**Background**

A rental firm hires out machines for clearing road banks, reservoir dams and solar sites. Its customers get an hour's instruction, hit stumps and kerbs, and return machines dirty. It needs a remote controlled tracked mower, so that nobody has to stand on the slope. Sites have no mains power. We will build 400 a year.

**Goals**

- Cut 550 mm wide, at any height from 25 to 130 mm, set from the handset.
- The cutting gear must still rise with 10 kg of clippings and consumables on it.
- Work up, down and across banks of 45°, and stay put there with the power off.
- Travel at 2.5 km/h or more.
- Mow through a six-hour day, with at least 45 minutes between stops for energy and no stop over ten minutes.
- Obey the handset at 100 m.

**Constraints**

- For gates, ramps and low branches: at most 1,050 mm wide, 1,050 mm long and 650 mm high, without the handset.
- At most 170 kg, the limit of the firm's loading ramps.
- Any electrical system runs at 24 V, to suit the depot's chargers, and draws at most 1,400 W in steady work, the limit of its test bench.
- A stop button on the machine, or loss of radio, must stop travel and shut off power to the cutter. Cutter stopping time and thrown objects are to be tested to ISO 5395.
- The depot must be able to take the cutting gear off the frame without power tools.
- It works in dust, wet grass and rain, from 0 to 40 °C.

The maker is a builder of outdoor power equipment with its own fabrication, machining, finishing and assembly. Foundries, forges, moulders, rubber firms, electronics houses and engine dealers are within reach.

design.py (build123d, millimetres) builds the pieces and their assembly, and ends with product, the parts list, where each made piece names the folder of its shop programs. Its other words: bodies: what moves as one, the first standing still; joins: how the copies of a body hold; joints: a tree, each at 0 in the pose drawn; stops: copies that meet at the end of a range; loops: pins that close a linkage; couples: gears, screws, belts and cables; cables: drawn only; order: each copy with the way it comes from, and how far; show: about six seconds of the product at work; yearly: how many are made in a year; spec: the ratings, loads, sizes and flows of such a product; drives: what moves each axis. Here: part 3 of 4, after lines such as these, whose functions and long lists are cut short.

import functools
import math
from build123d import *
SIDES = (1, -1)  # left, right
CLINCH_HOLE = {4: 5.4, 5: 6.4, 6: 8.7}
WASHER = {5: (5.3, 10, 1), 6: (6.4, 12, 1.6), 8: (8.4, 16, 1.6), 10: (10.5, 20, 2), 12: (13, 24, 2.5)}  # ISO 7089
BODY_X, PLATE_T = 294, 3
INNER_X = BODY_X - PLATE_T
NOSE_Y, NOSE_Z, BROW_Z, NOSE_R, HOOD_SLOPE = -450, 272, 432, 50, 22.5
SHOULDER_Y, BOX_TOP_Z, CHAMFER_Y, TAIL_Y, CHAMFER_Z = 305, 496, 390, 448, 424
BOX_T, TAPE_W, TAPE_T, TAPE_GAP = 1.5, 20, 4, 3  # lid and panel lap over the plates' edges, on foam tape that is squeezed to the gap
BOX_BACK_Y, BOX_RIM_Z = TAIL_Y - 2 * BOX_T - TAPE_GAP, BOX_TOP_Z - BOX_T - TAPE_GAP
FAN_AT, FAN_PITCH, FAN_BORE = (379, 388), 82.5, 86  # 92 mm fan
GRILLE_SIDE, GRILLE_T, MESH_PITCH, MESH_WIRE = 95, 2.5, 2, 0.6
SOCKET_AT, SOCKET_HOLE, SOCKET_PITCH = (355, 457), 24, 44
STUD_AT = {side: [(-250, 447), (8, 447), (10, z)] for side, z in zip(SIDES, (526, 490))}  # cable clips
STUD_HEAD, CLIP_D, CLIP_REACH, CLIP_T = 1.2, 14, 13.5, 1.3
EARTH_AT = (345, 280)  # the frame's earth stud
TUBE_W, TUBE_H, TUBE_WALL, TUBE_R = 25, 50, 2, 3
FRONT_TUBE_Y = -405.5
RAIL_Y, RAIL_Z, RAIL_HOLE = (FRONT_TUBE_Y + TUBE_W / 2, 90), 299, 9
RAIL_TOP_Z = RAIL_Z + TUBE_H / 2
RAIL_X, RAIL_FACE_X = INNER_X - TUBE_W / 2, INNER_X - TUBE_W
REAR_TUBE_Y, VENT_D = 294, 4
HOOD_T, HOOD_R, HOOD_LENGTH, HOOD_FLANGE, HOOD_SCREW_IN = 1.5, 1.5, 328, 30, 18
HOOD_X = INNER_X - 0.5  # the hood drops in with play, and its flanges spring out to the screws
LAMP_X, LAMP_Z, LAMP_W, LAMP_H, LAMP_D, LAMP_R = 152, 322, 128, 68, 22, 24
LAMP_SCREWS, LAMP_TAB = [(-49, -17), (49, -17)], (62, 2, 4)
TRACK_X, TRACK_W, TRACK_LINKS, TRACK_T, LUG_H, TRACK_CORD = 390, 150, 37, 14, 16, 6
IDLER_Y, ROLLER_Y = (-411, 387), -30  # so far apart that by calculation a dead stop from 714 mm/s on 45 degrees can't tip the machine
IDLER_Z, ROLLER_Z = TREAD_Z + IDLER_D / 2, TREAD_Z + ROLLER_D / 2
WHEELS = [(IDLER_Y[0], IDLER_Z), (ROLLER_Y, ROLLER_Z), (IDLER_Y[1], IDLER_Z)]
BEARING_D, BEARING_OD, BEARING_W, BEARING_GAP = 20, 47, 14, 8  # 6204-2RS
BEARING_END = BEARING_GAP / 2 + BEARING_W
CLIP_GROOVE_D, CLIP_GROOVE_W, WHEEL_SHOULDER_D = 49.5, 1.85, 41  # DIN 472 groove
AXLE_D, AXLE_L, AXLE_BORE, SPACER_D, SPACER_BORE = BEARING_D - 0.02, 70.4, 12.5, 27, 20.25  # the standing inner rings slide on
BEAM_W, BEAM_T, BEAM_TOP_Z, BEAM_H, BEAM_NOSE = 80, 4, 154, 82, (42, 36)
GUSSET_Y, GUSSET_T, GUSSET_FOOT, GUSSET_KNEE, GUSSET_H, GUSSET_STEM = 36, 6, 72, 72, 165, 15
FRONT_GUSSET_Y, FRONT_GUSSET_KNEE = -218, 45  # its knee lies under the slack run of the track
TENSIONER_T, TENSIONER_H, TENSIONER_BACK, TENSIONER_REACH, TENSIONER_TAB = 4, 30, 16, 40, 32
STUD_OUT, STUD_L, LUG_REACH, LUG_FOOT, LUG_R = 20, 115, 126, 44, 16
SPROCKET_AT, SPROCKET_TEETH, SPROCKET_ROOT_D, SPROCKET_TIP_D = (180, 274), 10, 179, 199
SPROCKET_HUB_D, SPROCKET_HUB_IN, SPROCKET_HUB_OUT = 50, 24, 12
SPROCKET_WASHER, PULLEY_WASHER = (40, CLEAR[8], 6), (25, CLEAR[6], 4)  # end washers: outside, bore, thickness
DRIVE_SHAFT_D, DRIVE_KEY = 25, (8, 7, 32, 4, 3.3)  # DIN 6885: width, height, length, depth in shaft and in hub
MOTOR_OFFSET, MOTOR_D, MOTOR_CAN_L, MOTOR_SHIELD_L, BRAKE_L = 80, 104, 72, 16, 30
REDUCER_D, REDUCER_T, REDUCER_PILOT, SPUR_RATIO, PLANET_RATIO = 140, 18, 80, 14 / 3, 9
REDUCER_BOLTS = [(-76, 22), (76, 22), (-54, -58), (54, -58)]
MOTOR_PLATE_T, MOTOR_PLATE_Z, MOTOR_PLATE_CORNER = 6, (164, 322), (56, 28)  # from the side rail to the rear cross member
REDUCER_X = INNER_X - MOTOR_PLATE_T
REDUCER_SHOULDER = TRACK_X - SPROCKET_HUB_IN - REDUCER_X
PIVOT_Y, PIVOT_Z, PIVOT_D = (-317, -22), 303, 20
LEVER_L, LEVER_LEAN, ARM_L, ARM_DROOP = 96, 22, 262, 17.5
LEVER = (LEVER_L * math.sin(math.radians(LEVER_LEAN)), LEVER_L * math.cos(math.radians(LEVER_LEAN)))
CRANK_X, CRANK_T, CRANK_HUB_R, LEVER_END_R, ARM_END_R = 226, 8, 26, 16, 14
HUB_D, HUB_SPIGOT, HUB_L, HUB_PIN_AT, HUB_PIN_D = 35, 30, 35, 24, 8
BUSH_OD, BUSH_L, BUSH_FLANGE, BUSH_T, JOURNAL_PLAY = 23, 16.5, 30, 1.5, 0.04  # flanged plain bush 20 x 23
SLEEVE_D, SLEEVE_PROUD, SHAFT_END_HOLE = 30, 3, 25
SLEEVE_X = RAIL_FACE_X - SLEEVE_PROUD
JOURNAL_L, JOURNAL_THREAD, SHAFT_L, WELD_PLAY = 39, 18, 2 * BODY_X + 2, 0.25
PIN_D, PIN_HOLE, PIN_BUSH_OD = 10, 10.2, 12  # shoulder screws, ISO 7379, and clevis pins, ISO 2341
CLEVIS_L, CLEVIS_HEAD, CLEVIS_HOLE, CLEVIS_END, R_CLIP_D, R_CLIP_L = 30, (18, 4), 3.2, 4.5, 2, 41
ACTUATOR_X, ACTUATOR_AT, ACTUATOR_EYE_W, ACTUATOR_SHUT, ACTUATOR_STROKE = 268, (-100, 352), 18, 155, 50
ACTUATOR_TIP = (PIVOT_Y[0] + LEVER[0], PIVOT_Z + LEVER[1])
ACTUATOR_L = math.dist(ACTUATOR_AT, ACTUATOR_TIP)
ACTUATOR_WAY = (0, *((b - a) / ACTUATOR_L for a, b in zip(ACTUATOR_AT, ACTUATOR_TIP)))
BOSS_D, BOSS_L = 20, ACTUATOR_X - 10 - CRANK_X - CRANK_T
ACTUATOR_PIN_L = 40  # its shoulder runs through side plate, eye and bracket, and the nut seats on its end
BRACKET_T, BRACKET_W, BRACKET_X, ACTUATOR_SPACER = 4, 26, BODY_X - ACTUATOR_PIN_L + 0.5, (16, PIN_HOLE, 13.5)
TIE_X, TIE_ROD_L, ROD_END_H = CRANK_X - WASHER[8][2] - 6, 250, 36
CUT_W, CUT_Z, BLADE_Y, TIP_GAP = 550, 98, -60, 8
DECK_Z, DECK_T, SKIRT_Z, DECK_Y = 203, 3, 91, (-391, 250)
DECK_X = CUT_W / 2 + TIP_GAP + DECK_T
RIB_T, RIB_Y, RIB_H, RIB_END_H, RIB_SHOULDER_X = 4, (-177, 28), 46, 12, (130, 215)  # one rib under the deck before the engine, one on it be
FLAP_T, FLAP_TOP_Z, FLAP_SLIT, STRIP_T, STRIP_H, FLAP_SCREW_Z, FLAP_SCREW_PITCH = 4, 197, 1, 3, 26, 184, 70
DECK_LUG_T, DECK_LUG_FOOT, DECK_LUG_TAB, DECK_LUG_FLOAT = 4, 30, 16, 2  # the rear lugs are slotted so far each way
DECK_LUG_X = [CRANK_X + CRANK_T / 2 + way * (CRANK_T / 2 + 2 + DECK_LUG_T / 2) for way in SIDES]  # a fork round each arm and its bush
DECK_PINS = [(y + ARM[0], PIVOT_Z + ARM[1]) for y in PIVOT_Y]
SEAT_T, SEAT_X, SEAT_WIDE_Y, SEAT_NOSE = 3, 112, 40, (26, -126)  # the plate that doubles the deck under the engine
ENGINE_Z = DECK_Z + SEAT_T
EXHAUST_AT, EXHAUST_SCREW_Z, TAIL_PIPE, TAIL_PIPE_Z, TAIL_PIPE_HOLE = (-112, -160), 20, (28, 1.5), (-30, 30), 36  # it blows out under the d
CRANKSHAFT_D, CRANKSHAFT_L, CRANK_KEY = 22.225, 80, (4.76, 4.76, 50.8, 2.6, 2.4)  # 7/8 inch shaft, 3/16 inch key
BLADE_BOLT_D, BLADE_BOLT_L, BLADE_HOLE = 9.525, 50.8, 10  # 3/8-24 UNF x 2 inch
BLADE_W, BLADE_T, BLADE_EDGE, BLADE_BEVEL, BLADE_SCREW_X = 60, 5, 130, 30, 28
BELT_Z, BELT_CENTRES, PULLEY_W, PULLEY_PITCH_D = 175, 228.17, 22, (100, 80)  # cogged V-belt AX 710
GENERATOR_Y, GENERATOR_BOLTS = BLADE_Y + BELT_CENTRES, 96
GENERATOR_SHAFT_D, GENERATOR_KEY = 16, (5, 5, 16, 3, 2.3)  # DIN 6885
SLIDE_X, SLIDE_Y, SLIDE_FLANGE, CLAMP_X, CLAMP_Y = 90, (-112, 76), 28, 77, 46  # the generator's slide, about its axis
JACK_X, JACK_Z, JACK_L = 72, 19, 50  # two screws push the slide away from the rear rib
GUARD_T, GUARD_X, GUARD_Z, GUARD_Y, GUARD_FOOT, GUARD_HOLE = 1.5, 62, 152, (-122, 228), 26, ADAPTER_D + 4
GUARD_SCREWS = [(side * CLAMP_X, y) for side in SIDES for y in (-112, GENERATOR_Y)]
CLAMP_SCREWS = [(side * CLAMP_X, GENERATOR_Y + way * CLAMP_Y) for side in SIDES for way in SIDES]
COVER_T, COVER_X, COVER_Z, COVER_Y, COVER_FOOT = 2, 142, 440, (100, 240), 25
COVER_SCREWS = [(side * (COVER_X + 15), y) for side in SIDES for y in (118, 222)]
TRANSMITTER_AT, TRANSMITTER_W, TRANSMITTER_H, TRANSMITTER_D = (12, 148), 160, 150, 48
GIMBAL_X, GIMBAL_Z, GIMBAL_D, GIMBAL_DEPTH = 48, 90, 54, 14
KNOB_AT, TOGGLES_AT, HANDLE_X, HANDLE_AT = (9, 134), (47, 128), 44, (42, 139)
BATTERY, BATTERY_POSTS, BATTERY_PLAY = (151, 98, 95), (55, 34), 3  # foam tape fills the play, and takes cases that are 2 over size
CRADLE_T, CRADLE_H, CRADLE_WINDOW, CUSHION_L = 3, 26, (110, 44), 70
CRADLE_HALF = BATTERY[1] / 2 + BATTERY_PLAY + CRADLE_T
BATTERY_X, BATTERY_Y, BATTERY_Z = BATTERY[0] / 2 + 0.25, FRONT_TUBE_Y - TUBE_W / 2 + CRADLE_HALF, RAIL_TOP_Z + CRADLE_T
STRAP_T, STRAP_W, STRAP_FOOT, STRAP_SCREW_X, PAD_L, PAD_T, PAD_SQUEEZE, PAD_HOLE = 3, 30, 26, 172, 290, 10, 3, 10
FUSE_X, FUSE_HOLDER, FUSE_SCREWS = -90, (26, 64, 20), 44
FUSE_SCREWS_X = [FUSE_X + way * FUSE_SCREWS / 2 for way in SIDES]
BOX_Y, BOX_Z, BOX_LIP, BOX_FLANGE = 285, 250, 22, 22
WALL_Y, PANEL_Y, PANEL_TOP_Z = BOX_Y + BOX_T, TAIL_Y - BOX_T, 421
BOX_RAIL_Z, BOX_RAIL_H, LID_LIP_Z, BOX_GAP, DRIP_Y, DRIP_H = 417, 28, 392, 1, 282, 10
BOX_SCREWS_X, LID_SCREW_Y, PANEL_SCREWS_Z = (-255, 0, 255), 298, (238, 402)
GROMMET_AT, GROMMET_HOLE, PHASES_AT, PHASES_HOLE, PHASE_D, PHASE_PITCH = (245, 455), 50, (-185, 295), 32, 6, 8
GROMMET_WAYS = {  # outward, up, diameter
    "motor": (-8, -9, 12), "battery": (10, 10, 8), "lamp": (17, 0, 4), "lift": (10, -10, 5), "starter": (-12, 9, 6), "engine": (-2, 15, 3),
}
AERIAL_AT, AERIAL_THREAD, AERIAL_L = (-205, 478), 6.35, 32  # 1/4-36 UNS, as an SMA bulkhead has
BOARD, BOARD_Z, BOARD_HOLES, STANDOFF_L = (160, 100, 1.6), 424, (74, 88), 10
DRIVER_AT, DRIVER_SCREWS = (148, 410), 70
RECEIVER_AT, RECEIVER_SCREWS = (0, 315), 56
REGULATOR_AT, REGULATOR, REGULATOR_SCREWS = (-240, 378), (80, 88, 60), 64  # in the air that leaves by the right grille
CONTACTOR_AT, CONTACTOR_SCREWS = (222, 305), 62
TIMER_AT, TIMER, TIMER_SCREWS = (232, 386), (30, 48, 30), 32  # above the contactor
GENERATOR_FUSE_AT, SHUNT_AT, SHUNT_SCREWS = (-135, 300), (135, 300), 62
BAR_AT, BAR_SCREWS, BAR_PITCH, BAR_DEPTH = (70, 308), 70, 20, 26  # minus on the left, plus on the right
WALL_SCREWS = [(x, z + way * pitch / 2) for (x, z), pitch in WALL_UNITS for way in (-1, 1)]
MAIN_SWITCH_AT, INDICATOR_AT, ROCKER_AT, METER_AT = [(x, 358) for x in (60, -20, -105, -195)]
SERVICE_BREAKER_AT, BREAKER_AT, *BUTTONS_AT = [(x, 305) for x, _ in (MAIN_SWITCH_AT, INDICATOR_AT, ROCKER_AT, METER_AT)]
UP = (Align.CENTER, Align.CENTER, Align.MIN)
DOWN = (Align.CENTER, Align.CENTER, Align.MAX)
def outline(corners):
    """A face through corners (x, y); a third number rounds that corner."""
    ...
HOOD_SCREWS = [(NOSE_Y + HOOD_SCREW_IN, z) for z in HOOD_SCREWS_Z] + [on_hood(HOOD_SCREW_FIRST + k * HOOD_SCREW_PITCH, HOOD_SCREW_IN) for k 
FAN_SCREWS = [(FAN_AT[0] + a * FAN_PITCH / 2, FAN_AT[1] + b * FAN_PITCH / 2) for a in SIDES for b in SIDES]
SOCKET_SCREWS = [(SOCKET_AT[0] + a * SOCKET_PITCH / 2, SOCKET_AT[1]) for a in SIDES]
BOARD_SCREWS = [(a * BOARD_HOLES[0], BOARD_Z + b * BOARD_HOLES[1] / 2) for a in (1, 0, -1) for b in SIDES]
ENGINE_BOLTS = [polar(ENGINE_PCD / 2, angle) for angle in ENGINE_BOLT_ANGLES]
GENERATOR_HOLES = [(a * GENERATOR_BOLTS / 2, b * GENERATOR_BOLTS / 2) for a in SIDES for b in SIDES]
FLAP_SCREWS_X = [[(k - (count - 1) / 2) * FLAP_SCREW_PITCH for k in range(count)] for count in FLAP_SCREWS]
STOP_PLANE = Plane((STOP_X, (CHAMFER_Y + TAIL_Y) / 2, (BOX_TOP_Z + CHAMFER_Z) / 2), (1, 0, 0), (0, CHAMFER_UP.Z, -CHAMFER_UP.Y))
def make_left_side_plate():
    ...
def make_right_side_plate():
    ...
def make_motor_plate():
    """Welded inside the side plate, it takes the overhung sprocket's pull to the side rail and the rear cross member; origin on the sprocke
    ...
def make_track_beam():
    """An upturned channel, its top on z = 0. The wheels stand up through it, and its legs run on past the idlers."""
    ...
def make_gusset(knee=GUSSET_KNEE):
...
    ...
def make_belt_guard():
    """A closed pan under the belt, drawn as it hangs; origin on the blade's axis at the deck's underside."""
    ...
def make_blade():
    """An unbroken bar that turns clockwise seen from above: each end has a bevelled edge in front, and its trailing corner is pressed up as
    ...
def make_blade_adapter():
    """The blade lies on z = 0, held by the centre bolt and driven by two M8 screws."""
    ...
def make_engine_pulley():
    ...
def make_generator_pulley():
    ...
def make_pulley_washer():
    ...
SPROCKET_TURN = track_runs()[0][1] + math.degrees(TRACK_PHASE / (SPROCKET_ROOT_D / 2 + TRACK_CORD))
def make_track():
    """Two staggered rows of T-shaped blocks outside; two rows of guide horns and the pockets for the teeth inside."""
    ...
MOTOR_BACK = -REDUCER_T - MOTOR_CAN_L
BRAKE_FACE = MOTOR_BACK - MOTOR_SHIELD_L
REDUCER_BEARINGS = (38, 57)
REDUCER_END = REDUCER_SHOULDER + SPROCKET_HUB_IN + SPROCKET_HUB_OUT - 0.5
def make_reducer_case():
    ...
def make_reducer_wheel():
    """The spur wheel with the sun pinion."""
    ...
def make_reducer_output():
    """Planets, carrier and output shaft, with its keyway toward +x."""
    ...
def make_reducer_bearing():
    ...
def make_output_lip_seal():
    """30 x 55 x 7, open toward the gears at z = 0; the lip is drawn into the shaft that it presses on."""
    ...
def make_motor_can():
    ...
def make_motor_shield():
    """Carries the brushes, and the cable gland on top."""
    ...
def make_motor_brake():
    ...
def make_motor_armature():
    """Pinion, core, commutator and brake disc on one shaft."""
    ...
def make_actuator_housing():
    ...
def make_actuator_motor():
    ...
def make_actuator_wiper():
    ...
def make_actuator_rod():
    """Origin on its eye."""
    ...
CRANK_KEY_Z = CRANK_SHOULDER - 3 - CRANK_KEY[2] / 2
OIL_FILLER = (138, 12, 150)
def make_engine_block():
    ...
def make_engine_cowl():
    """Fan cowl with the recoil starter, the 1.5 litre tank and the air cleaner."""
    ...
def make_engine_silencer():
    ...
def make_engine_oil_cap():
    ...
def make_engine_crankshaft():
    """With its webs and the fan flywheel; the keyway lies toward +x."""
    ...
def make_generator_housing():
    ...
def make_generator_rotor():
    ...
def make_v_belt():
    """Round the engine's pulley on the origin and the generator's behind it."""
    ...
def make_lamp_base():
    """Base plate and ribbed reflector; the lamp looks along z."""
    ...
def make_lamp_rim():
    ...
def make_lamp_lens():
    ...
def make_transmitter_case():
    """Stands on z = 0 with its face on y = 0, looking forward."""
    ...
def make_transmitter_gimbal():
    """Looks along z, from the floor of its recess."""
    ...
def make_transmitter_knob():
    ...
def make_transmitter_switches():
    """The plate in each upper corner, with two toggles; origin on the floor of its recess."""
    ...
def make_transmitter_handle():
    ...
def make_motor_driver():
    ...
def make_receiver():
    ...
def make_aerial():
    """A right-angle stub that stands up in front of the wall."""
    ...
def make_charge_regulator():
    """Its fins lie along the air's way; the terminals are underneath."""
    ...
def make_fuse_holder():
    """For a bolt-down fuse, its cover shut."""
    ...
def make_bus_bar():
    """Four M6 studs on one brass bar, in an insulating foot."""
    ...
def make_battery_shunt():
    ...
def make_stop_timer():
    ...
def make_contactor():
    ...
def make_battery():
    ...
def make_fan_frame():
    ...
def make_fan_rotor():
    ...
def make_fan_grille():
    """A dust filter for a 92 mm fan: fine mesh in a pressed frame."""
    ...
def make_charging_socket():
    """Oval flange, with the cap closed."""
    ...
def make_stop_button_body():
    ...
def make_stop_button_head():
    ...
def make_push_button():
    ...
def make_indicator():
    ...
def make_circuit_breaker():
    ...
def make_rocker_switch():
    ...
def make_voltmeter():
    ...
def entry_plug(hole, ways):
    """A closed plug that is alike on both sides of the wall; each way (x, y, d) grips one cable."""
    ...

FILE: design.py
def make_grommet():
    return entry_plug(GROMMET_HOLE, GROMMET_WAYS.values())


def make_generator_grommet():
    return entry_plug(PHASES_HOLE, [(0, lane * PHASE_PITCH, PHASE_D) for lane in (-1, 0, 1)])


def make_cable_clip():
    """Nylon P-clip; its screw hole is on the origin and the loop lies toward +x."""
    with BuildPart() as clip:
        with BuildSketch(Plane.XZ):
            with Locations((CLIP_REACH, CLIP_D / 2 + CLIP_T)):
                Circle(CLIP_D / 2 + CLIP_T)
            add(outline([(-6, 0), (CLIP_REACH, 0), (CLIP_REACH, 2 * CLIP_T), (-6, 2 * CLIP_T)]))
            with Locations((CLIP_REACH, CLIP_D / 2 + CLIP_T)):
                Circle(CLIP_D / 2, mode=Mode.SUBTRACT)
        extrude(amount=5, both=True)
        Cylinder(2.6, 2 * CLIP_T, align=UP, mode=Mode.SUBTRACT)
    return clip.part


# ---------------------------------------------------------------- standard parts

HEXAGON = {4: (7, 2.8), 5: (8, 3.5), 6: (10, 4), 8: (13, 5.3), 10: (16, 6.4), 12: (18, 7.5), BLADE_BOLT_D: (14.3, 6)}  # across flats, head height
NUT_H = {4: (3.2, 5), 5: (4.7, 6.2), 8: (6.8, 9.2), 10: (8.4, 11.4)}  # plain, with nylon insert
LOW_NUT = {8: (13, 5.5, 8), 12: (19, 8.3, 12)}  # DIN 985: across flats, thread, height
BUTTON = {3: (5.7, 1.65, 2), 4: (7.6, 2.2, 2.5), 5: (9.5, 2.75, 3), 6: (10.5, 3.3, 4), 8: (14, 4.4, 5)}  # head, height, socket


def make_hexagon_bolt(d, length):
    with BuildPart() as bolt:
        with BuildSketch():
            RegularPolygon(HEXAGON[d][0] / 2, 6, major_radius=False)
        extrude(amount=HEXAGON[d][1])
        Cylinder(d / 2, length, align=DOWN)
    return bolt.part


def make_button_screw(d, length):
    head, height, socket = BUTTON[d]
    with BuildPart() as screw:
        with BuildSketch(Plane.XZ):
            with BuildLine():
                Polyline((0.2 * head, height), (0, height), (0, -length), (d / 2, -length), (d / 2, 0), (head / 2, 0), (head / 2, 0.15 * height))
                RadiusArc((head / 2, 0.15 * height), (0.2 * head, height), -0.6 * head)
            make_face()
        revolve(axis=Axis.Z)
        with BuildSketch(Plane.XY.offset(height)):
            RegularPolygon(socket / 2, 6, major_radius=False)
        extrude(amount=-0.6 * height, mode=Mode.SUBTRACT)
    return screw.part


def make_shoulder_screw(length):
    """10 mm shoulder from z = 0 up, M8 below."""
    with BuildPart() as screw:
        Cylinder(PIN_D / 2 - 0.01, length, align=UP)
        Cylinder(3.1, 2.8, align=DOWN)
        with Locations((0, 0, -2.8)):
            Cylinder(4, 10.2, align=DOWN)
        with Locations((0, 0, length)):
            Cylinder(8, 7, align=UP)
        chamfer(screw.edges().sort_by(Axis.Z)[-1], 0.6)
        with BuildSketch(Plane.XY.offset(length + 7)):
            RegularPolygon(2.5, 6, major_radius=False)
        extrude(amount=-4.2, mode=Mode.SUBTRACT)
    return screw.part


def make_clevis_pin():
    """The head's underside is on z = 0; the cross hole runs along x."""
    with BuildPart() as pin:
        Cylinder(PIN_D / 2 - 0.025, CLEVIS_L, align=DOWN)
        Cylinder(CLEVIS_HEAD[0] / 2, CLEVIS_HEAD[1], align=UP)
        chamfer([pin.edges().sort_by(Axis.Z)[k] for k in (0, -1)], 1)
        with Locations((0, 0, CLEVIS_END - CLEVIS_L)):
            Cylinder(CLEVIS_HOLE / 2, 2 * PIN_D, rotation=(0, 90, 0), mode=Mode.SUBTRACT)
    return pin.part


def make_r_clip():
    """The straight leg lies along x in the pin's cross hole, and the other leg grips the pin."""
    grip, loop, bend, y = (PIN_D + R_CLIP_D) / 2, 2.4 * R_CLIP_D, 2 * R_CLIP_D, 3.2 * R_CLIP_D
    x = math.sqrt((grip + bend) ** 2 - y**2)
    back = -x - math.sqrt((bend + loop) ** 2 - (y - loop) ** 2)
    tip, on_loop, on_pin = R_CLIP_L + back - loop - R_CLIP_D / 2, loop / (loop + bend), grip / (grip + bend)
    with BuildPart() as clip:
        with BuildLine() as wire:
            run = Line((tip, 0), (back, 0))
            for end in ((back - on_loop * (x + back), loop + on_loop * (y - loop)), (-on_pin * x, on_pin * y), (on_pin * x, on_pin * y), (x + 0.77 * bend, y - 0.64 * bend)):
                run = TangentArc(run @ 1, end, tangent=run % 1)
        with BuildSketch(Plane.YZ.offset(tip)):
            Circle(R_CLIP_D / 2)
        sweep(path=wire.line)
    return clip.part


def make_nut(d, flats=None, height=None, collar=0):
    """collar: the height of a lock nut over its nylon insert."""
    flats = flats or HEXAGON[d][0]
    with BuildPart() as nut:
        with BuildSketch():
            RegularPolygon(flats / 2, 6, major_radius=False)
        extrude(amount=height or NUT_H[d][0])
        if collar:
            Cylinder(0.46 * flats, collar, align=UP)
        Hole(d / 2)
    return nut.part


def make_washer(bore, outside, thickness):
    return tube_piece(outside, bore, thickness, 0)


def make_clinch_nut(d):
    outside, height = {4: (7.9, 2), 5: (8.7, 2), 6: (11, 4)}[d]
    with BuildPart() as nut:
        Cylinder(outside / 2, height, align=UP)
        Cylinder(CLINCH_HOLE[d] / 2, 0.9, align=DOWN)
        Hole(d / 2)
    return nut.part


def make_stud(d, length):
    with BuildPart() as rod:
        Cylinder(d / 2, length, align=DOWN)
        chamfer(rod.edges().sort_by(Axis.Z)[0], 0.6)
    return rod.part


def make_weld_stud():
    with BuildPart() as stud:
        Cylinder(6, STUD_HEAD, align=UP)
        Cylinder(2.5, STUD_HEAD + 12, align=UP)
    return stud.part


def make_bush(bore, outside, length, collar, thickness):
    """The flange's underside is on z = 0."""
    with BuildPart() as bush:
        Cylinder(outside / 2, length - thickness, align=DOWN)
        chamfer(bush.edges().sort_by(Axis.Z)[0], 0.5)
        Cylinder(collar / 2, thickness, align=UP)
        Hole(bore / 2)
    return bush.part


def make_key(key):
    """Round-ended, along z, its underside on x = 0."""
    with BuildPart() as bar:
        with BuildSketch(Plane.YZ):
            SlotOverall(key[2], key[0], rotation=90)
        extrude(amount=key[1])
    return bar.part


def make_spring_pin():
    with BuildPart() as pin:
        add(tube_piece(HUB_PIN_D, 5, HUB_D, 0.5))
        with Locations((0, HUB_PIN_D / 2)):
            Box(0.8, HUB_PIN_D, HUB_D, align=UP, mode=Mode.SUBTRACT)
    return pin.part


def make_circlip():
    """DIN 472, 47 x 1.75, sprung into its groove."""
    with BuildPart() as ring:
        with BuildSketch():
            Circle(CLIP_GROOVE_D / 2)
            with Locations((0, -0.9)):
                Circle(CLIP_GROOVE_D / 2 - 3.5, mode=Mode.SUBTRACT)
            with Locations((-6.2, -20.4), (6.2, -20.4)):
                Circle(3)
                Circle(1.25, mode=Mode.SUBTRACT)
            Rectangle(7.3, CLIP_GROOVE_D, align=(Align.CENTER, Align.MAX), mode=Mode.SUBTRACT)
        extrude(amount=1.75)
    return ring.part


def make_rod_end_body():
    """Female M8; the ball's bore runs along y, the shank along -z."""
    with BuildPart() as body:
        Cylinder(11, 9, rotation=(90, 0, 0))
        with Locations((0, 0, -ROD_END_H)):
            Cylinder(6.25, ROD_END_H - 9.5, align=UP)
            with BuildSketch(Plane.XY.offset(-ROD_END_H)):
                RegularPolygon(7, 6, major_radius=False)
        extrude(amount=5)
        with Locations((0, 0, -ROD_END_H)):
            Cylinder(4, 16, align=UP, mode=Mode.SUBTRACT)
        Sphere(7.97, mode=Mode.SUBTRACT)
    return body.part


def make_rod_end_ball():
    with BuildPart() as ball:
        Sphere(7.94, rotation=(90, 0, 0))
        Box(16, 12, 16, mode=Mode.INTERSECT)
        Cylinder(4, 12, rotation=(90, 0, 0), mode=Mode.SUBTRACT)
    return ball.part


# ---------------------------------------------------------------- places; the left copy always comes first


def outward(side, x, y, z):
    """On a side of the machine, local z pointing away from its middle and local y up."""
    return Plane((side * x, y, z), (0, side, 0), (side, 0, 0)).location


def inward(side, x, y, z):
    return Plane((side * x, y, z), (0, -side, 0), (-side, 0, 0)).location


def forward(x, y, z):
    return Plane((x, y, z), (1, 0, 0), (0, -1, 0)).location


def rearward(x, y, z):
    return Plane((x, y, z), (-1, 0, 0), (0, 1, 0)).location


def downward(x, y, z):
    return Plane((x, y, z), (1, 0, 0), (0, 0, -1)).location


def lengthwise(x, y, z):
    """For flat pieces that stand along the machine: local x rearward, local y up."""
    return Plane((x, y, z), (0, 1, 0), (1, 0, 0)).location


def up(z):
    return Pos(0, 0, z)


OVER = Rot(180, 0, 0)
THICK = {d: sizes[2] for d, sizes in WASHER.items()}
LARGE_T = 1.5  # the large washers on the rear pivots

# Running gear: front idler, roller, rear idler
hubs = [outward(side, TRACK_X, y, z) for side in SIDES for y, z in WHEELS]
idler_hubs, roller_hubs = [hub for k, hub in enumerate(hubs) if k % 3 != 1], hubs[1::3]
bearings = [hub * turn * up(BEARING_GAP / 2) for hub in hubs for turn in (Location(), OVER)]
tensioner_ways = [(side, y, way, face) for side in SIDES for y, way in zip(IDLER_Y, SIDES) for face in (side, -side)]

tensioners = [Plane((side * TRACK_X + face * BEAM_W / 2, y, IDLER_Z), (0, way, 0), (face, 0, 0)).location for side, y, way, face in tensioner_ways]
tension_lugs = [place * Plane((LUG_REACH, 0, 0), (0, 0, 1), (1, 0, 0)).location for place in tensioners]
tension_seats = [lug * Pos(STUD_OUT, 0, 0) for lug in tension_lugs]
idler_bolts = [hub * (OVER if k % 2 else Location()) for k, hub in enumerate(idler_hubs)]  # the rear bolts have their nuts outside
axle_seats = [(hub, BEAM_W / 2 + TENSIONER_T) for hub in idler_bolts] + [(hub, BEAM_W / 2) for hub in roller_hubs]
reducers = [outward(side, REDUCER_X, *SPROCKET_AT) for side in SIDES]
motors = [place * Pos(0, MOTOR_OFFSET, 0) for place in reducers]
outputs = [place * Rot(0, 0, 90 + side * (SPROCKET_TURN - 90)) for side, place in zip(SIDES, reducers)]
sprockets = [place * up(TRACK_X - REDUCER_X) for place in outputs]
reducer_seats = [outward(side, BODY_X, SPROCKET_AT[0] + y, SPROCKET_AT[1] + z) for side in SIDES for y, z in REDUCER_BOLTS]

# Lift: front left, front right, rear left, rear right
cranks = [(side, y) for y in PIVOT_Y for side in SIDES]
lever_tips = [(side, y + LEVER[0], PIVOT_Z + LEVER[1]) for side, y in cranks]
deck_pins = [(side, y, z) for y, z in DECK_PINS for side in SIDES]
actuator_down = (0, -ACTUATOR_WAY[2], ACTUATOR_WAY[1])
actuators = [Plane((side * ACTUATOR_X, *ACTUATOR_AT), actuator_down, ACTUATOR_WAY).location for side in SIDES]
rod_ends = [Plane((side * TIE_X, y, z), (0, 0, way), (0, way, 0)).location for (side, y, z), way in zip(lever_tips, (-1, -1, 1, 1))]
TIE_MIDDLE_Y, JOURNAL_X = sum(PIVOT_Y) / 2 + LEVER[0], SLEEVE_X - JOURNAL_L
FORK_OUTER_X, FORK_INNER_X, SHOULDER_X = DECK_LUG_X[0] + DECK_LUG_T / 2, DECK_LUG_X[1] - DECK_LUG_T / 2, BODY_X - ACTUATOR_PIN_L

# Deck
deck = Pos(0, BLADE_Y, DECK_Z)
engine, generator = Pos(0, BLADE_Y, ENGINE_Z), Pos(0, GENERATOR_Y, ENGINE_Z)
tail_pipe = engine * Pos(*EXHAUST_AT, 0)
flaps = [forward(0, DECK_Y[0], FLAP_SCREW_Z), rearward(0, DECK_Y[1], FLAP_SCREW_Z)]
flap_seats = [place * Pos(x, 0, 0) for place, screws in zip(flaps, FLAP_SCREWS_X) for x in screws]
engine_seats = [deck * downward(x, y, -DECK_T) for x, y in ENGINE_BOLTS]
jacks = [(side * JACK_X, DECK_Z + JACK_Z) for side in SIDES]
transmitter = Pos(*TRANSMITTER_AT, COVER_Z)

# Hood and electrical box
hood_seats = [outward(side, BODY_X, y, z) for side in SIDES for y, z in HOOD_SCREWS]
lamps = [forward(side * LAMP_X, NOSE_Y, LAMP_Z) for side in SIDES]
lamp_seats = [lamp * Pos(x, y, 0) for lamp in lamps for x, y in LAMP_SCREWS]
panel, lid = rearward(0, PANEL_Y - BOX_T, PANEL_LOW_Z), Pos(0, BOX_Y, BOX_TOP_Z)
box_seats = [rearward(x, BOX_BACK_Y, z) for x, z in PANEL_SCREWS] + [Pos(x, LID_SCREW_Y, BOX_RIM_Z) for x in BOX_SCREWS_X]
box_grips = [TAPE_GAP + sheets * BOX_T for sheets in (1, 2, 1) for _ in BOX_SCREWS_X]  # the lid laps over the panel
in_wall = lambda side, at: Plane((side * at[0], BOX_Y + BOX_T / 2, at[1]), (side, 0, 0), (0, -side, 0)).location
on_wall = lambda at: rearward(at[0], WALL_Y, at[1])
on_panel = lambda at: rearward(at[0], PANEL_Y, at[1])
fan = inward(1, INNER_X, *FAN_AT)
studs = [Plane((side * INNER_X, y, z), (0, 0, 1), (-side, 0, 0)).location for side in SIDES for y, z in STUD_AT[side]]
earth_stud = inward(1, INNER_X, *EARTH_AT)
FAN_DEPTH, STRAP_TOP_Z = 25, BATTERY_Z + STRAP_H
cushions = [facing(side * BATTERY_X, BATTERY_Y + way * (CRADLE_HALF - CRADLE_T), RAIL_TOP_Z + CRADLE_H - TAPE_W / 2) for side in SIDES for facing, way in zip((forward, rearward), SIDES)]
cushions += [inward(side, STRAP_X - STRAP_T, BATTERY_Y, BATTERY_Z + BATTERY[2] / 2) * Rot(0, 0, 90) for side in SIDES]  # four in the cradle, two in the strap


if __name__ == "__main__":
    washer = {d: make_washer(*sizes) for d, sizes in WASHER.items()}
    lock_nut = {d: make_nut(d, collar=NUT_H[d][1]) for d in (4, 5, 8)}
    low_nut = {d: make_nut(d, *sizes) for d, sizes in LOW_NUT.items()}
    clinch_nut = {d: make_clinch_nut(d) for d in CLINCH_HOLE}
    beam, gusset, front_gusset, rail, sleeve, pivot_pin = make_track_beam(), make_gusset(), make_front_gusset(), make_side_rail(), make_shaft_sleeve(), make_pivot_pin()
    tension_lug, tension_bracket, tension_stud, tension_nut = make_tension_lug(), make_tension_bracket(), make_stud(10, STUD_L), make_nut(10)
    idler, roller, axle, circlip = make_idler(), make_roller(), make_axle(), make_circlip()
    axle_spacer, bearing_spacer = make_axle_spacer(), make_bearing_spacer()
    inner_ring, outer_ring = tube_piece(28.6, BEARING_D, BEARING_W, 0), tube_piece(BEARING_OD, 29.2, BEARING_W, 0.3)
    idler_bolt, roller_bolt = make_hexagon_bolt(12, 120), make_hexagon_bolt(12, 100)
    track, sprocket, drive_key, sprocket_washer = make_track(), make_sprocket(), make_key(DRIVE_KEY), make_sprocket_washer()
    reducer_case, reducer_wheel, reducer_output = make_reducer_case(), make_reducer_wheel(), make_reducer_output()
    reducer_bearing, lip_seal = make_reducer_bearing(), make_output_lip_seal()
    motor_can, motor_shield, motor_brake, motor_armature = make_motor_can(), make_motor_shield(), make_motor_brake(), make_motor_armature()
    bolt = {length: make_hexagon_bolt(8, length) for length in (16, 20, 25, 30, 35)}
    crank_plate, front_hub, rear_hub, crank_boss, spring_pin = make_crank_plate(), make_front_hub(), make_rear_hub(), make_crank_boss(), make_spring_pin()
    bush = make_bush(PIVOT_D, BUSH_OD, BUSH_L, BUSH_FLANGE, BUSH_T)
    arm_bush, journal_washer = make_bush(PIN_D, PIN_BUSH_OD, 10, 18, 1), make_washer(8.4, 30, LARGE_T)
    rod_pin, actuator_pin, clevis_pin, r_clip = make_shoulder_screw(20), make_shoulder_screw(ACTUATOR_PIN_L), make_clevis_pin(), make_r_clip()
    actuator_bracket, actuator_spacer = make_actuator_bracket(), make_actuator_spacer()
    actuator_housing, actuator_motor, actuator_wiper, actuator_rod = make_actuator_housing(), make_actuator_motor(), make_actuator_wiper(), make_actuator_rod()
    rod_end, rod_end_ball, tie_rod, thin_nut = make_rod_end_body(), make_rod_end_ball(), make_stud(8, TIE_ROD_L), make_nut(8, height=4)
    skirt, skirt_rim, deck_lug, slotted_lug = make_deck_skirt(), make_skirt_rim(), make_deck_lug(), make_slotted_lug()
    deck_screw = {length: make_hexagon_bolt(6, length) for length in (10, 12, 16, JACK_L)}
    button = {size: make_button_screw(*size) for size in ((3, 6), (4, 6), (4, 8), (4, 12), (4, 25), (4, 40), (5, 10), (6, 12), (8, 25))}
    lamp_base, lamp_rim, lamp_lens = make_lamp_base(), make_lamp_rim(), make_lamp_lens()
    gimbal, knob, toggles = make_transmitter_gimbal(), make_transmitter_knob(), make_transmitter_switches()
    battery, driver, push_button, button_nut, ring_nut = make_battery(), make_motor_driver(), make_push_button(), make_nut(22, 25, 3), tube_piece(29, 22, 6)
    rocker_switch, breaker, breaker_nut = make_rocker_switch(), make_circuit_breaker(), make_nut(12, 14, 3)
    motor_plate, fuse_holder, bus_bar, grille = make_motor_plate(), make_fuse_holder(), make_bus_bar(), make_fan_grille()
    cushion = make_battery_cushion()
    standoff, grommet, weld_stud, cable_clip = tube_piece(4.2, 3, STANDOFF_L, 0), make_grommet(), make_weld_stud(), make_cable_clip()

    assembly = Compound(children=[
        Pos(BODY_X, 0, 0) * make_left_side_plate(),  # Left side plate-1
        Pos(-BODY_X, 0, 0) * make_right_side_plate(),  # Right side plate-1
        *[lengthwise(side * (REDUCER_X + MOTOR_PLATE_T / 2), *SPROCKET_AT) * motor_plate for side in SIDES],  # Motor plate
        *[Pos(side * RAIL_X, RAIL_MIDDLE_Y, RAIL_Z) * rail for side in SIDES],  # Side rail
        Pos(0, FRONT_TUBE_Y, RAIL_Z) * Rot(0, 0, 90) * make_front_cross_member(),  # Front cross member-1
        Pos(0, REAR_TUBE_Y, BOX_Z - TUBE_H / 2) * Rot(0, 0, 90) * make_rear_cross_member(),  # Rear cross member-1
        *[Pos(side * TRACK_X, 0, BEAM_TOP_Z) * beam for side in SIDES],  # Track beam
        *[Plane((side * BODY_X, GUSSET_Y, BEAM_TOP_Z + PLATE_T), (side, 0, 0), (0, -side, 0)).location * gusset for side in SIDES],  # Gusset
        *[Plane((side * BODY_X, FRONT_GUSSET_Y, BEAM_TOP_Z + PLATE_T), (side, 0, 0), (0, -side, 0)).location * front_gusset for side in SIDES],  # Front gusset
        *[place * tension_lug for place in tension_lugs],  # Tension lug
        *[outward(side, SLEEVE_X, PIVOT_Y[0], PIVOT_Z) * sleeve for side in SIDES],  # Shaft sleeve
        *[inward(side, RAIL_FACE_X, PIVOT_Y[1], PIVOT_Z) * pivot_pin for side in SIDES],  # Pivot pin
        *[Plane((side * BRACKET_X, ACTUATOR_AT[0], RAIL_TOP_Z), (side, 0, 0), (0, 0, 1)).location * actuator_bracket for side in SIDES],  # Actuator bracket
        *[place * weld_stud for place in (*studs, earth_stud)],  # Weld stud

        *[place * idler for place in idler_hubs],  # Idler
        *[place * roller for place in roller_hubs],  # Roller
        *[place * up(-AXLE_L / 2) * axle for place in hubs],  # Axle
        *[place * up(-BEARING_GAP / 2) * bearing_spacer for place in hubs],  # Bearing spacer
        *[place * inner_ring for place in bearings],  # Bearing inner ring
        *[place * outer_ring for place in bearings],  # Bearing outer ring
        *[place * up(BEARING_END) * circlip for place in hubs],  # Circlip
        *[place * up(BEARING_W) * axle_spacer for place in bearings],  # Axle spacer
        *[place * tension_bracket for place in tensioners],  # Tension bracket
        *[place * Pos(TENSIONER_REACH - TENSIONER_T, 0, STUD_OUT) * Rot(0, -90, 0) * tension_stud for place in tensioners],  # Tension stud
        *[place * OVER * up(TENSIONER_T / 2) * washer[10] for place in tension_seats],  # Tension washer
        *[place * OVER * up(TENSIONER_T / 2 + THICK[10]) * tension_nut for place in tension_seats],  # Tension nut
        *[place * up(TENSIONER_T / 2) * tension_nut for place in tension_seats],  # Counter nut
        *[hub * turn * up(seat) * washer[12] for hub, seat in axle_seats for turn in (Location(), OVER)],  # Axle washer
        *[hub * up(seat + THICK[12]) * idler_bolt for hub, seat in axle_seats[:4]],  # Idler bolt
        *[hub * up(seat + THICK[12]) * roller_bolt for hub, seat in axle_seats[4:]],  # Roller bolt
        *[hub * OVER * up(seat + THICK[12]) * low_nut[12] for hub, seat in axle_seats],  # Axle nut
        *[Pos(side * TRACK_X, 0, 0) * track for side in SIDES],  # Track

        *[place * reducer_case for place in reducers],  # Reducer case
        *[place * reducer_wheel for place in reducers],  # Reducer wheel
        *[place * reducer_output for place in outputs],  # Reducer output
        *[place * up(z) * reducer_bearing for place in reducers for z in REDUCER_BEARINGS],  # Reducer bearing
        *[place * up(REDUCER_SHOULDER - 10) * lip_seal for place in reducers],  # Output lip seal
        *[place * up(-REDUCER_T) * motor_can for place in motors],  # Motor can
        *[place * up(MOTOR_BACK) * motor_shield for place in motors],  # Motor shield
        *[place * up(BRAKE_FACE) * motor_brake for place in motors],  # Motor brake
        *[place * motor_armature for place in motors],  # Motor armature
        *[place * washer[8] for place in reducer_seats],  # Reducer washer
        *[place * up(THICK[8]) * bolt[25] for place in reducer_seats],  # Reducer bolt
        *[place * Pos(DRIVE_SHAFT_D / 2 - DRIVE_KEY[3], 0, REDUCER_SHOULDER + 18) * drive_key for place in outputs],  # Drive key
        *[place * sprocket for place in sprockets],  # Sprocket
        *[place * up(SPROCKET_HUB_OUT) * sprocket_washer for place in sprockets],  # Sprocket washer
        *[place * up(SPROCKET_HUB_OUT + SPROCKET_WASHER[2]) * bolt[20] for place in sprockets],  # Sprocket bolt

        *[lengthwise(side * (CRANK_X + CRANK_T / 2), y, PIVOT_Z) * crank_plate for side, y in cranks],  # Crank plate
        *[outward(side, CRANK_X, y, PIVOT_Z) * front_hub for side, y in cranks[:2]],  # Front hub
        *[outward(side, CRANK_X, y, PIVOT_Z) * rear_hub for side, y in cranks[2:]],  # Rear hub
        *[outward(side, CRANK_X + CRANK_T, y, z) * crank_boss for side, y, z in lever_tips[:2]],  # Crank boss
        lengthwise(0, PIVOT_Y[0], PIVOT_Z) * make_lift_shaft(),  # Lift shaft-1
        *[Pos(side * (CRANK_X + HUB_PIN_AT), PIVOT_Y[0], PIVOT_Z - HUB_D / 2) * spring_pin for side in SIDES],  # Spring pin
        *[inward(side, SLEEVE_X, PIVOT_Y[0], PIVOT_Z) * bush for side in SIDES],  # Shaft bush
        *[facing(side, x, PIVOT_Y[1], PIVOT_Z) * bush for side in SIDES for facing, x in ((outward, CRANK_X + HUB_L), (inward, CRANK_X))],  # Hub bush
        *[inward(side, JOURNAL_X, PIVOT_Y[1], PIVOT_Z) * journal_washer for side in SIDES],  # Journal washer
        *[inward(side, JOURNAL_X - LARGE_T, PIVOT_Y[1], PIVOT_Z) * bolt[16] for side in SIDES],  # Journal bolt
        *[outward(side, CRANK_X + CRANK_T, y, z) * arm_bush for side, y, z in deck_pins],  # Arm bush
        *[inward(side, FORK_INNER_X, y, z) * clevis_pin for side, y, z in deck_pins],  # Deck pin
        *[outward(side, FORK_OUTER_X, y, z) * washer[10] for side, y, z in deck_pins],  # Deck pin washer
        *[lengthwise(side * (FORK_INNER_X + CLEVIS_L - CLEVIS_END), y, z) * r_clip for side, y, z in deck_pins],  # Deck pin clip
        *[place * rod_end for place in rod_ends],  # Rod end
        *[place * rod_end_ball for place in rod_ends],  # Rod end ball
        *[place * up(-ROD_END_H) * OVER * thin_nut for place in rod_ends],  # Rod end nut
        *[rearward(side * TIE_X, TIE_MIDDLE_Y + TIE_ROD_L / 2, lever_tips[0][2]) * tie_rod for side in SIDES],  # Tie rod
        *[inward(side, CRANK_X, y, z) * washer[8] for side, y, z in lever_tips],  # Tie washer
        *[inward(side, TIE_X - 6, y, z) * bolt[30] for side, y, z in lever_tips[:2]],  # Front tie bolt
        *[inward(side, TIE_X - 6, y, z) * bolt[35] for side, y, z in lever_tips[2:]],  # Rear tie bolt
        *[outward(side, CRANK_X + CRANK_T, y, z) * lock_nut[8] for side, y, z in lever_tips[2:]],  # Tie nut
        *[place * actuator_housing for place in actuators],  # Actuator housing
        *[place * actuator_motor for place in actuators],  # Actuator motor
        *[place * actuator_wiper for place in actuators],  # Actuator wiper
        *[place * up(ACTUATOR_L) * actuator_rod for place in actuators],  # Actuator rod
        *[outward(side, CRANK_X + CRANK_T + BOSS_L, *ACTUATOR_TIP) * rod_pin for side in SIDES],  # Rod pin
        *[outward(side, SHOULDER_X, *ACTUATOR_AT) * actuator_pin for side in SIDES],  # Actuator pin
        *[inward(side, SHOULDER_X - k * THICK[8], *ACTUATOR_AT) * washer[8] for side in SIDES for k in (0, 1)],  # Actuator washer
        *[inward(side, INNER_X, *ACTUATOR_AT) * actuator_spacer for side in SIDES],  # Actuator spacer
        *[inward(side, SHOULDER_X - 2 * THICK[8], *ACTUATOR_AT) * low_nut[8] for side in SIDES],  # Actuator nut

        deck * make_deck_plate(),  # Deck plate-1
        *[Pos(side * DECK_X, BLADE_Y, (DECK_Z - DECK_T + SKIRT_Z) / 2) * Rot(0, 90 - side * 90, 0) * skirt for side in SIDES],  # Deck skirt
        *[Pos(side * DECK_X, BLADE_Y, SKIRT_Z + RIB_T / 2) * Rot(0, 90 - side * 90, 0) * skirt_rim for side in SIDES],  # Skirt rim
        forward(0, RIB_Y[0], DECK_Z - DECK_T) * make_front_rib(),  # Front rib-1
        forward(0, RIB_Y[1], DECK_Z) * make_rear_rib(),  # Rear rib-1
        deck * make_engine_plate(),  # Engine plate-1
        *[lengthwise(side * x, y, z) * deck_lug for side, y, z in deck_pins[:2] for x in DECK_LUG_X],  # Deck lug
        *[lengthwise(side * x, y, z) * slotted_lug for side, y, z in deck_pins[2:] for x in DECK_LUG_X],  # Slotted lug
        flaps[0] * make_front_flap(),  # Front flap-1
        flaps[1] * make_rear_flap(),  # Rear flap-1
        flaps[0] * up(FLAP_T) * make_front_strip(),  # Front strip-1
        flaps[1] * up(FLAP_T) * make_rear_strip(),  # Rear strip-1
        *[place * up(FLAP_T + STRIP_T) * washer[8] for place in flap_seats],  # Flap washer
        *[place * up(FLAP_T + STRIP_T + THICK[8]) * button[8, 25] for place in flap_seats],  # Flap screw
        *[place * OVER * up(DECK_T) * lock_nut[8] for place in flap_seats],  # Flap nut
        engine * make_engine_block(),  # Engine block-1
        engine * make_engine_cowl(),  # Engine cowl-1
        engine * make_engine_silencer(),  # Engine silencer-1
        engine * Pos(*OIL_FILLER) * make_engine_oil_cap(),  # Engine oil cap-1
        engine * make_engine_crankshaft(),  # Crankshaft-1
        tail_pipe * make_tail_pipe(),  # Tail pipe-1
        tail_pipe * outward(-1, TAIL_PIPE[0] / 2, 0, EXHAUST_SCREW_Z) * button[4, 6],  # Tail pipe screw-1
        Pos(0, GENERATOR_Y, DECK_Z) * make_generator_slide(),  # Generator slide-1
        generator * make_generator_housing(),  # Generator housing-1
        generator * make_generator_rotor(),  # Generator rotor-1
        *[place * washer[8] for place in engine_seats],  # Deck washer
        *[place * up(THICK[8]) * bolt[25] for place in engine_seats],  # Engine bolt
        *[generator * downward(x, y, -SEAT_T) * bolt[16] for x, y in GENERATOR_HOLES],  # Generator bolt
        *[forward(x, GENERATOR_Y + SLIDE_Y[0], z) * clinch_nut[6] for x, z in jacks],  # Jack nut
        *[rearward(x, RIB_Y[1] + RIB_T / 2 + JACK_L, z) * deck_screw[JACK_L] for x, z in jacks],  # Jack screw
        *[downward(x, y, DECK_Z - DECK_T) * clinch_nut[6] for x, y in CLAMP_SCREWS],  # Clamp nut
        *[Pos(x, y, ENGINE_Z) * washer[6] for x, y in CLAMP_SCREWS],  # Clamp washer
        *[Pos(x, y, ENGINE_Z + THICK[6]) * deck_screw[16] for x, y in CLAMP_SCREWS],  # Clamp screw
        engine * Pos(CRANKSHAFT_D / 2 - CRANK_KEY[3], 0, CRANK_KEY_Z) * make_key(CRANK_KEY),  # Crank key-1
        Pos(GENERATOR_SHAFT_D / 2 - GENERATOR_KEY[3], GENERATOR_Y, BELT_Z) * make_key(GENERATOR_KEY),  # Generator key-1
        Pos(0, BLADE_Y, BELT_Z) * make_engine_pulley(),  # Engine pulley-1
        Pos(0, GENERATOR_Y, BELT_Z) * make_generator_pulley(),  # Generator pulley-1
        downward(0, GENERATOR_Y, BELT_Z - PULLEY_W / 2) * make_pulley_washer(),  # Pulley washer-1
        downward(0, GENERATOR_Y, BELT_Z - PULLEY_W / 2 - PULLEY_WASHER[2]) * deck_screw[16],  # Pulley bolt-1
        Pos(0, BLADE_Y, BELT_Z) * make_v_belt(),  # V-belt-1
        deck * up(-DECK_T) * make_belt_guard(),  # Belt guard-1
        Pos(0, sum(COVER_Y) / 2, DECK_Z) * make_generator_cover(),  # Generator cover-1
        *[Pos(x, y, DECK_Z) * clinch_nut[6] for x, y in GUARD_SCREWS],  # Guard nut
        *[downward(x, y, DECK_Z - DECK_T) * clinch_nut[6] for x, y in COVER_SCREWS],  # Cover nut
        *[downward(x, y, DECK_Z - DECK_T - GUARD_T) * deck_screw[10] for x, y in GUARD_SCREWS],  # Guard screw
        *[Pos(x, y, DECK_Z + COVER_T) * deck_screw[12] for x, y in COVER_SCREWS],  # Cover screw
        Pos(0, BLADE_Y, CUT_Z + BLADE_T) * make_blade_adapter(),  # Blade adapter-1
        Pos(0, BLADE_Y, CUT_Z) * make_blade(),  # Blade-1
        *[downward(side * BLADE_SCREW_X, BLADE_Y, CUT_Z) * bolt[16] for side in SIDES],  # Blade screw
        downward(0, BLADE_Y, CUT_Z) * make_washer(10.5, 30, 2.5),  # Blade washer-1
        downward(0, BLADE_Y, CUT_Z - 2.5) * make_hexagon_bolt(BLADE_BOLT_D, BLADE_BOLT_L),  # Blade bolt-1

        Pos(0, NOSE_Y, NOSE_Z) * make_hood(),  # Hood-1
        *[place * OVER * up(BODY_X - HOOD_X + HOOD_T) * clinch_nut[6] for place in hood_seats],  # Hood nut
        *[place * washer[6] for place in hood_seats],  # Hood washer
        *[place * up(THICK[6]) * button[6, 12] for place in hood_seats],  # Hood screw
        *[place * lamp_base for place in lamps],  # Lamp base
        *[place * lamp_rim for place in lamps],  # Lamp rim
        *[place * lamp_lens for place in lamps],  # Lamp lens
        *[place * OVER * up(HOOD_T) * clinch_nut[4] for place in lamp_seats],  # Lamp nut
        *[place * up(LAMP_D - 5) * button[4, 25] for place in lamp_seats],  # Lamp screw

        Pos(0, BOX_Y, BOX_Z) * make_box_tray(),  # Box tray-1
        Pos(0, BOX_BACK_Y, BOX_RAIL_Z) * make_box_rail(),  # Box rail-1
        lid * make_box_lid(),  # Box lid-1
        lid * make_lid_gasket(),  # Lid gasket-1
        panel * make_rear_panel(),  # Rear panel-1
        panel * make_panel_gasket(),  # Panel gasket-1
        *[place * OVER * up(BOX_T) * clinch_nut[5] for place in box_seats],  # Box nut
        *[place * up(grip) * button[5, 10] for place, grip in zip(box_seats, box_grips)],  # Box screw
        Pos(0, BATTERY_Y, RAIL_TOP_Z) * make_battery_cradle(),  # Battery cradle-1
        *[Pos(side * BATTERY_X, BATTERY_Y, BATTERY_Z) * Rot(0, 0, 90 + side * 90) * battery for side in SIDES],  # Battery

        Pos(0, BATTERY_Y, BATTERY_Z + BATTERY[2]) * make_battery_pad(),  # Battery pad-1
        *[place * cushion for place in cushions],  # Battery cushion
        Pos(0, BATTERY_Y, BATTERY_Z) * make_battery_strap(),  # Battery strap-1
        *[downward(side * STRAP_SCREW_X, BATTERY_Y, RAIL_TOP_Z) * clinch_nut[5] for side in SIDES],  # Strap nut
        *[Pos(side * STRAP_SCREW_X, BATTERY_Y, BATTERY_Z + STRAP_T) * button[5, 10] for side in SIDES],  # Strap screw
        Pos(FUSE_X, BATTERY_Y, STRAP_TOP_Z) * Rot(0, 0, 90) * fuse_holder,  # Battery fuse-1
        *[downward(x, BATTERY_Y, STRAP_TOP_Z - STRAP_T) * button[4, 8] for x in FUSE_SCREWS_X],  # Fuse screw
        *[rearward(x, BOX_Y, z) * standoff for x, z in BOARD_SCREWS],  # Standoff
        rearward(0, BOX_Y + STANDOFF_L, BOARD_Z) * make_control_board(),  # Control board-1
        *[rearward(x, BOX_Y + STANDOFF_L + BOARD[2], z) * button[3, 6] for x, z in BOARD_SCREWS],  # Board screw
        *[on_wall((side * DRIVER_AT[0], DRIVER_AT[1])) * driver for side in SIDES],  # Motor driver
        on_wall(RECEIVER_AT) * make_receiver(),  # Receiver-1
        forward(AERIAL_AT[0], BOX_Y, AERIAL_AT[1]) * make_aerial(),  # Aerial-1
        on_wall(AERIAL_AT) * make_nut(AERIAL_THREAD, 8, 2),  # Aerial nut-1
        on_wall(REGULATOR_AT) * make_charge_regulator(),  # Charge regulator-1
        on_wall(CONTACTOR_AT) * make_contactor(),  # Contactor-1
        on_wall(TIMER_AT) * make_stop_timer(),  # Stop timer-1
        on_wall(GENERATOR_FUSE_AT) * fuse_holder,  # Generator fuse-1
        on_wall(SHUNT_AT) * make_battery_shunt(),  # Battery shunt-1
        *[on_wall((side * BAR_AT[0], BAR_AT[1])) * bus_bar for side in SIDES],  # Bus bar
        earth_stud * up(STUD_HEAD) * lock_nut[5],  # Earth nut-1
        *[forward(x, BOX_Y, z) * button[4, 8] for x, z in WALL_SCREWS],  # Unit screw
        *[in_wall(side, GROMMET_AT) * grommet for side in SIDES],  # Grommet
        in_wall(1, PHASES_AT) * make_generator_grommet(),  # Generator grommet-1
        fan * make_fan_frame(),  # Fan frame-1
        fan * make_fan_rotor(),  # Fan rotor-1
        *[outward(side, BODY_X, *FAN_AT) * grille for side in SIDES],  # Fan grille
        *[outward(1, BODY_X + GRILLE_T, y, z) * button[4, 40] for y, z in FAN_SCREWS],  # Fan screw
        *[inward(1, INNER_X - FAN_DEPTH, y, z) * lock_nut[4] for y, z in FAN_SCREWS],  # Fan nut
        *[outward(-1, BODY_X + GRILLE_T, y, z) * button[4, 12] for y, z in FAN_SCREWS],  # Vent screw
        *[inward(-1, INNER_X, y, z) * lock_nut[4] for y, z in FAN_SCREWS],  # Vent nut
        outward(1, BODY_X, *SOCKET_AT) * make_charging_socket(),  # Charging socket-1
        *[outward(1, BODY_X + 3, y, z) * button[4, 12] for y, z in SOCKET_SCREWS],  # Socket screw
        *[inward(1, INNER_X, y, z) * lock_nut[4] for y, z in SOCKET_SCREWS],  # Socket nut
        STOP_PLANE.location * make_stop_button_body(),  # Stop button body-1
        STOP_PLANE.location * make_stop_button_head(),  # Stop button head-1
        STOP_PLANE.location * OVER * up(BOX_T) * ring_nut,  # Stop button ring-1
        on_panel(INDICATOR_AT) * make_indicator(),  # Indicator-1
        on_panel(INDICATOR_AT) * OVER * up(BOX_T) * ring_nut,  # Indicator ring-1
        *[on_panel(at) * push_button for at in BUTTONS_AT],  # Push button
        *[on_panel(at) * OVER * up(BOX_T) * button_nut for at in BUTTONS_AT],  # Push button nut
        on_panel(BREAKER_AT) * breaker,  # Circuit breaker-1
        on_panel(BREAKER_AT) * breaker_nut,  # Circuit breaker nut-1
        on_panel(SERVICE_BREAKER_AT) * breaker,  # Service breaker-1
        on_panel(SERVICE_BREAKER_AT) * breaker_nut,  # Service breaker nut-1
        on_panel(MAIN_SWITCH_AT) * rocker_switch,  # Main switch-1
        on_panel(ROCKER_AT) * rocker_switch,  # Lamp switch-1
        on_panel(METER_AT) * make_voltmeter(),  # Voltmeter-1
        *[place * up(STUD_HEAD) * cable_clip for place in studs],  # Cable clip
        *[place * up(STUD_HEAD + 2 * CLIP_T) * lock_nut[5] for place in studs],  # Clip nut

        transmitter * make_transmitter_case(),  # Transmitter case-1
        *[transmitter * forward(side * GIMBAL_X, GIMBAL_DEPTH, GIMBAL_Z) * gimbal for side in SIDES],  # Transmitter gimbal
        *[transmitter * forward(side * KNOB_AT[0], 0, KNOB_AT[1]) * knob for side in SIDES],  # Transmitter knob
        *[transmitter * forward(side * TOGGLES_AT[0], 1.5, TOGGLES_AT[1]) * toggles for side in SIDES],  # Transmitter toggles
        transmitter * Pos(0, *HANDLE_AT) * make_transmitter_handle(),  # Transmitter handle-1
    ])


# ---------------------------------------------------------------- the product


def each(name, numbers):
    """The names of copies: the first so many, or those with the given numbers."""
    return [f"{name}-{n}" for n in (range(1, numbers + 1) if isinstance(numbers, int) else numbers)]


def nth(number, *names):
    return [f"{name}-{number}" for name in names]


def made(material, finish, *names, **more):
    return {name: {"folder": name.lower().replace(" ", "_"), "material": material, "finish": finish, **more} for name in names}


def standard(size, *names, **more):
    return {name: {"bought": size, **more} for name in names}


def part(bought, material, finish, grams, *threads, **more):
    return {"bought": bought, "material": material, "finish": finish, "grams": grams, **({"threads": list(threads)} if threads else {}), **more}


def thread(male, d, pitch, start, end, at=(0, 0)):
    return {"male": male, "d": d, "pitch": pitch, "from": [*at, start], "to": [*at, end]}


def wall_threads(screws):
    return [thread(False, 4, 0.7, 0, 8, (0, way * screws / 2)) for way in SIDES]


def put(names, way=None, travel=None, **more):
    step = {"put": [names] if isinstance(names, str) else names, **more}
    return {**step, "from": list(way), "travel": travel} if way else step


def group(name, *steps):
    return {"group": name, "steps": list(steps)}


def hinge(name, on, moves, at, axis=(1, 0, 0), **more):
    return {"name": name, "type": "hinge", "on": on, "moves": moves, "at": list(at), "axis": list(axis), **more}


def cable(d, colour, *points, body="frame"):
    """Through points (x, y, z) of the body; a point that lies on another body begins with that body's name."""
    spots = [(p[0], Vector(*p[1:])) if isinstance(p[0], str) else (body, Vector(*p)) for p in points]
    runs = [(b[1] - a[1]).normalized() for a, b in zip(spots, spots[1:])]
    ways = [(before + after).normalized() for before, after in zip(runs[:1] + runs, runs + runs[-1:])]
    return {"d": d, "finish": f"{colour} plastic", "through": [[on, list(at), list(way)] for (on, at), way in zip(spots, ways)]}


def crank_turn(travel):
    """How far the cranks turn from the drawn pose when the actuator's rod moves so far."""
    base = math.dist(ACTUATOR_AT, (PIVOT_Y[0], PIVOT_Z))
    opening = lambda length: math.degrees(math.acos((base**2 + LEVER_L**2 - length**2) / (2 * base * LEVER_L)))
    return opening(ACTUATOR_L + travel) - opening(ACTUATOR_L)


X, Y, Z, DOWNWARD, FORWARD = (1, 0, 0), (0, 1, 0), (0, 0, 1), (0, 0, -1), (0, -1, 0)
HANDS = [(1, 1, "left"), (2, -1, "right")]  # copy number, side, name
STEEL, PLATE, SHEET, ZINC, DARK = "mild steel S235", "structural steel S355", "steel DC01", "zinc steel", "blackened steel"
YELLOW, BLACK, ALLOY = "#f7b500 paint", "black paint", "aluminium"
GEARMOTOR = "brushed DC motor 24 V 500 W 3000 rpm with spur and planetary gearbox 42:1 and spring-applied brake"
ACTUATOR = "linear actuator 24 V 60 W, 1500 N, 6 mm/s, stroke 50, 155 between eyes of 10.2, self-locking lead screw, limit switches"
ENGINE = "petrol engine 224 cc 4.5 kW, vertical 7/8 inch shaft, 24 V electric and recoil start"
GENERATOR = "permanent-magnet generator 28 V 1500 W, three-phase, 16 mm shaft"
LAMP = "LED lamp 24 V 6 W, 128 x 68, red rim"
TRANSMITTER = "twin-stick radio transmitter 2.4 GHz with its battery"
FAN, STOP = "axial fan with brushless motor 24 V 3 W, 92 x 92 x 25", "emergency stop switch, mushroom head 40, for a 22 mm hole, 2 NC 10 A"
ROD_END, INDICATOR = "rod end bearing ISO 12240-4 K, bore 8, female M8", "LED indicator lamp 24 V 0.5 W for a 22 mm hole"
PUSH_BUTTON, ROCKER = "momentary push switch 24 V 5 A for a 22 mm hole", "snap-in rocker switch 24 V 16 A for a cut-out of 22 x 28.5"
BREAKER, SERVICE_BREAKER = (f"thermal circuit breaker {amps} A 32 V, push to reset, M5 studs" for amps in (60, 15))
AERIAL, PATCH = "stub aerial 2.4 GHz, right-angle, panel mount, with its lead", "with locking patch"
BEARING, BUSH_PLASTIC = "sealed ball bearing 6204-2RS, 20 x 47 x 14", "filled pa6 with solid lubricant"
SHOULDER_THREAD = thread(True, 8, 1.25, -2.8, -13)
ROD_TRAVEL = [ACTUATOR_SHUT - ACTUATOR_L, ACTUATOR_SHUT + ACTUATOR_STROKE - ACTUATOR_L]

pieces = {
    **made(PLATE, YELLOW, "Left side plate", "Right side plate", "Motor plate", "Track beam", "Gusset", "Front gusset", "Tension lug"),
    **made(STEEL, YELLOW, "Side rail", "Front cross member", "Rear cross member", "Shaft sleeve", "Actuator bracket", "Battery cradle"),
    **made(STEEL, YELLOW, "Pivot pin", threads=[thread(False, 8, 1.25, SLEEVE_PROUD + JOURNAL_L, SLEEVE_PROUD + JOURNAL_L - JOURNAL_THREAD)]),
    **made(SHEET, YELLOW, "Hood", "Box tray", "Box rail", "Box lid", "Rear panel"),
    **made(STEEL, BLACK, "Deck plate", "Deck skirt", "Skirt rim", "Front rib", "Rear rib", "Engine plate", "Deck lug", "Slotted lug", "Generator slide"),
    **made(STEEL, BLACK, "Front strip", "Rear strip", "Front hub", "Rear hub", "Crank boss", "Battery strap"),
    **made(PLATE, BLACK, "Crank plate"),
    **made(SHEET, BLACK, "Generator cover", "Belt guard"),
    **made(PLATE, DARK, "Tension bracket"),
    **made(PLATE, ZINC, "Sprocket washer", "Pulley washer"),
    **made(STEEL, ZINC, "Axle spacer", "Bearing spacer", "Actuator spacer"),
    **made("steel C45", ZINC, "Axle", "Lift shaft", "Blade adapter", "Engine pulley", "Generator pulley"),
    **made("cast iron", ZINC, "Idler", "Roller"),
    **made("ductile iron", "#7d9486 paint", "Sprocket"),
    **made("steel C45", BLACK, "Blade"),
    **made("stainless steel 304", "stainless steel", "Tail pipe"),
    **made("rubber", "black rubber", "Front flap", "Rear flap"),
    **made("foam", "black rubber", "Battery pad"),
    **made("FR4", "green plastic", "Control board"),

    "Track": part("rubber track 150 x 60 x 37, steel cord", "rubber", "black rubber", 9530),
    "Reducer case": part(GEARMOTOR, ALLOY, ALLOY, 1100, *[thread(False, 8, 1.25, 0, -REDUCER_T, at) for at in REDUCER_BOLTS]),
    "Reducer wheel": part(GEARMOTOR, "steel", "steel", 650),
    "Reducer output": part(GEARMOTOR, "steel", "steel", 1000, thread(False, 8, 1.25, REDUCER_END, REDUCER_END - 24)),
    "Reducer bearing": part(GEARMOTOR, "steel", "steel", 115),
    "Output lip seal": part(GEARMOTOR, "rubber NBR", "black rubber", 8),
    "Motor can": part(GEARMOTOR, "steel", BLACK, 1250),
    "Motor shield": part(GEARMOTOR, ALLOY, ALLOY, 300),
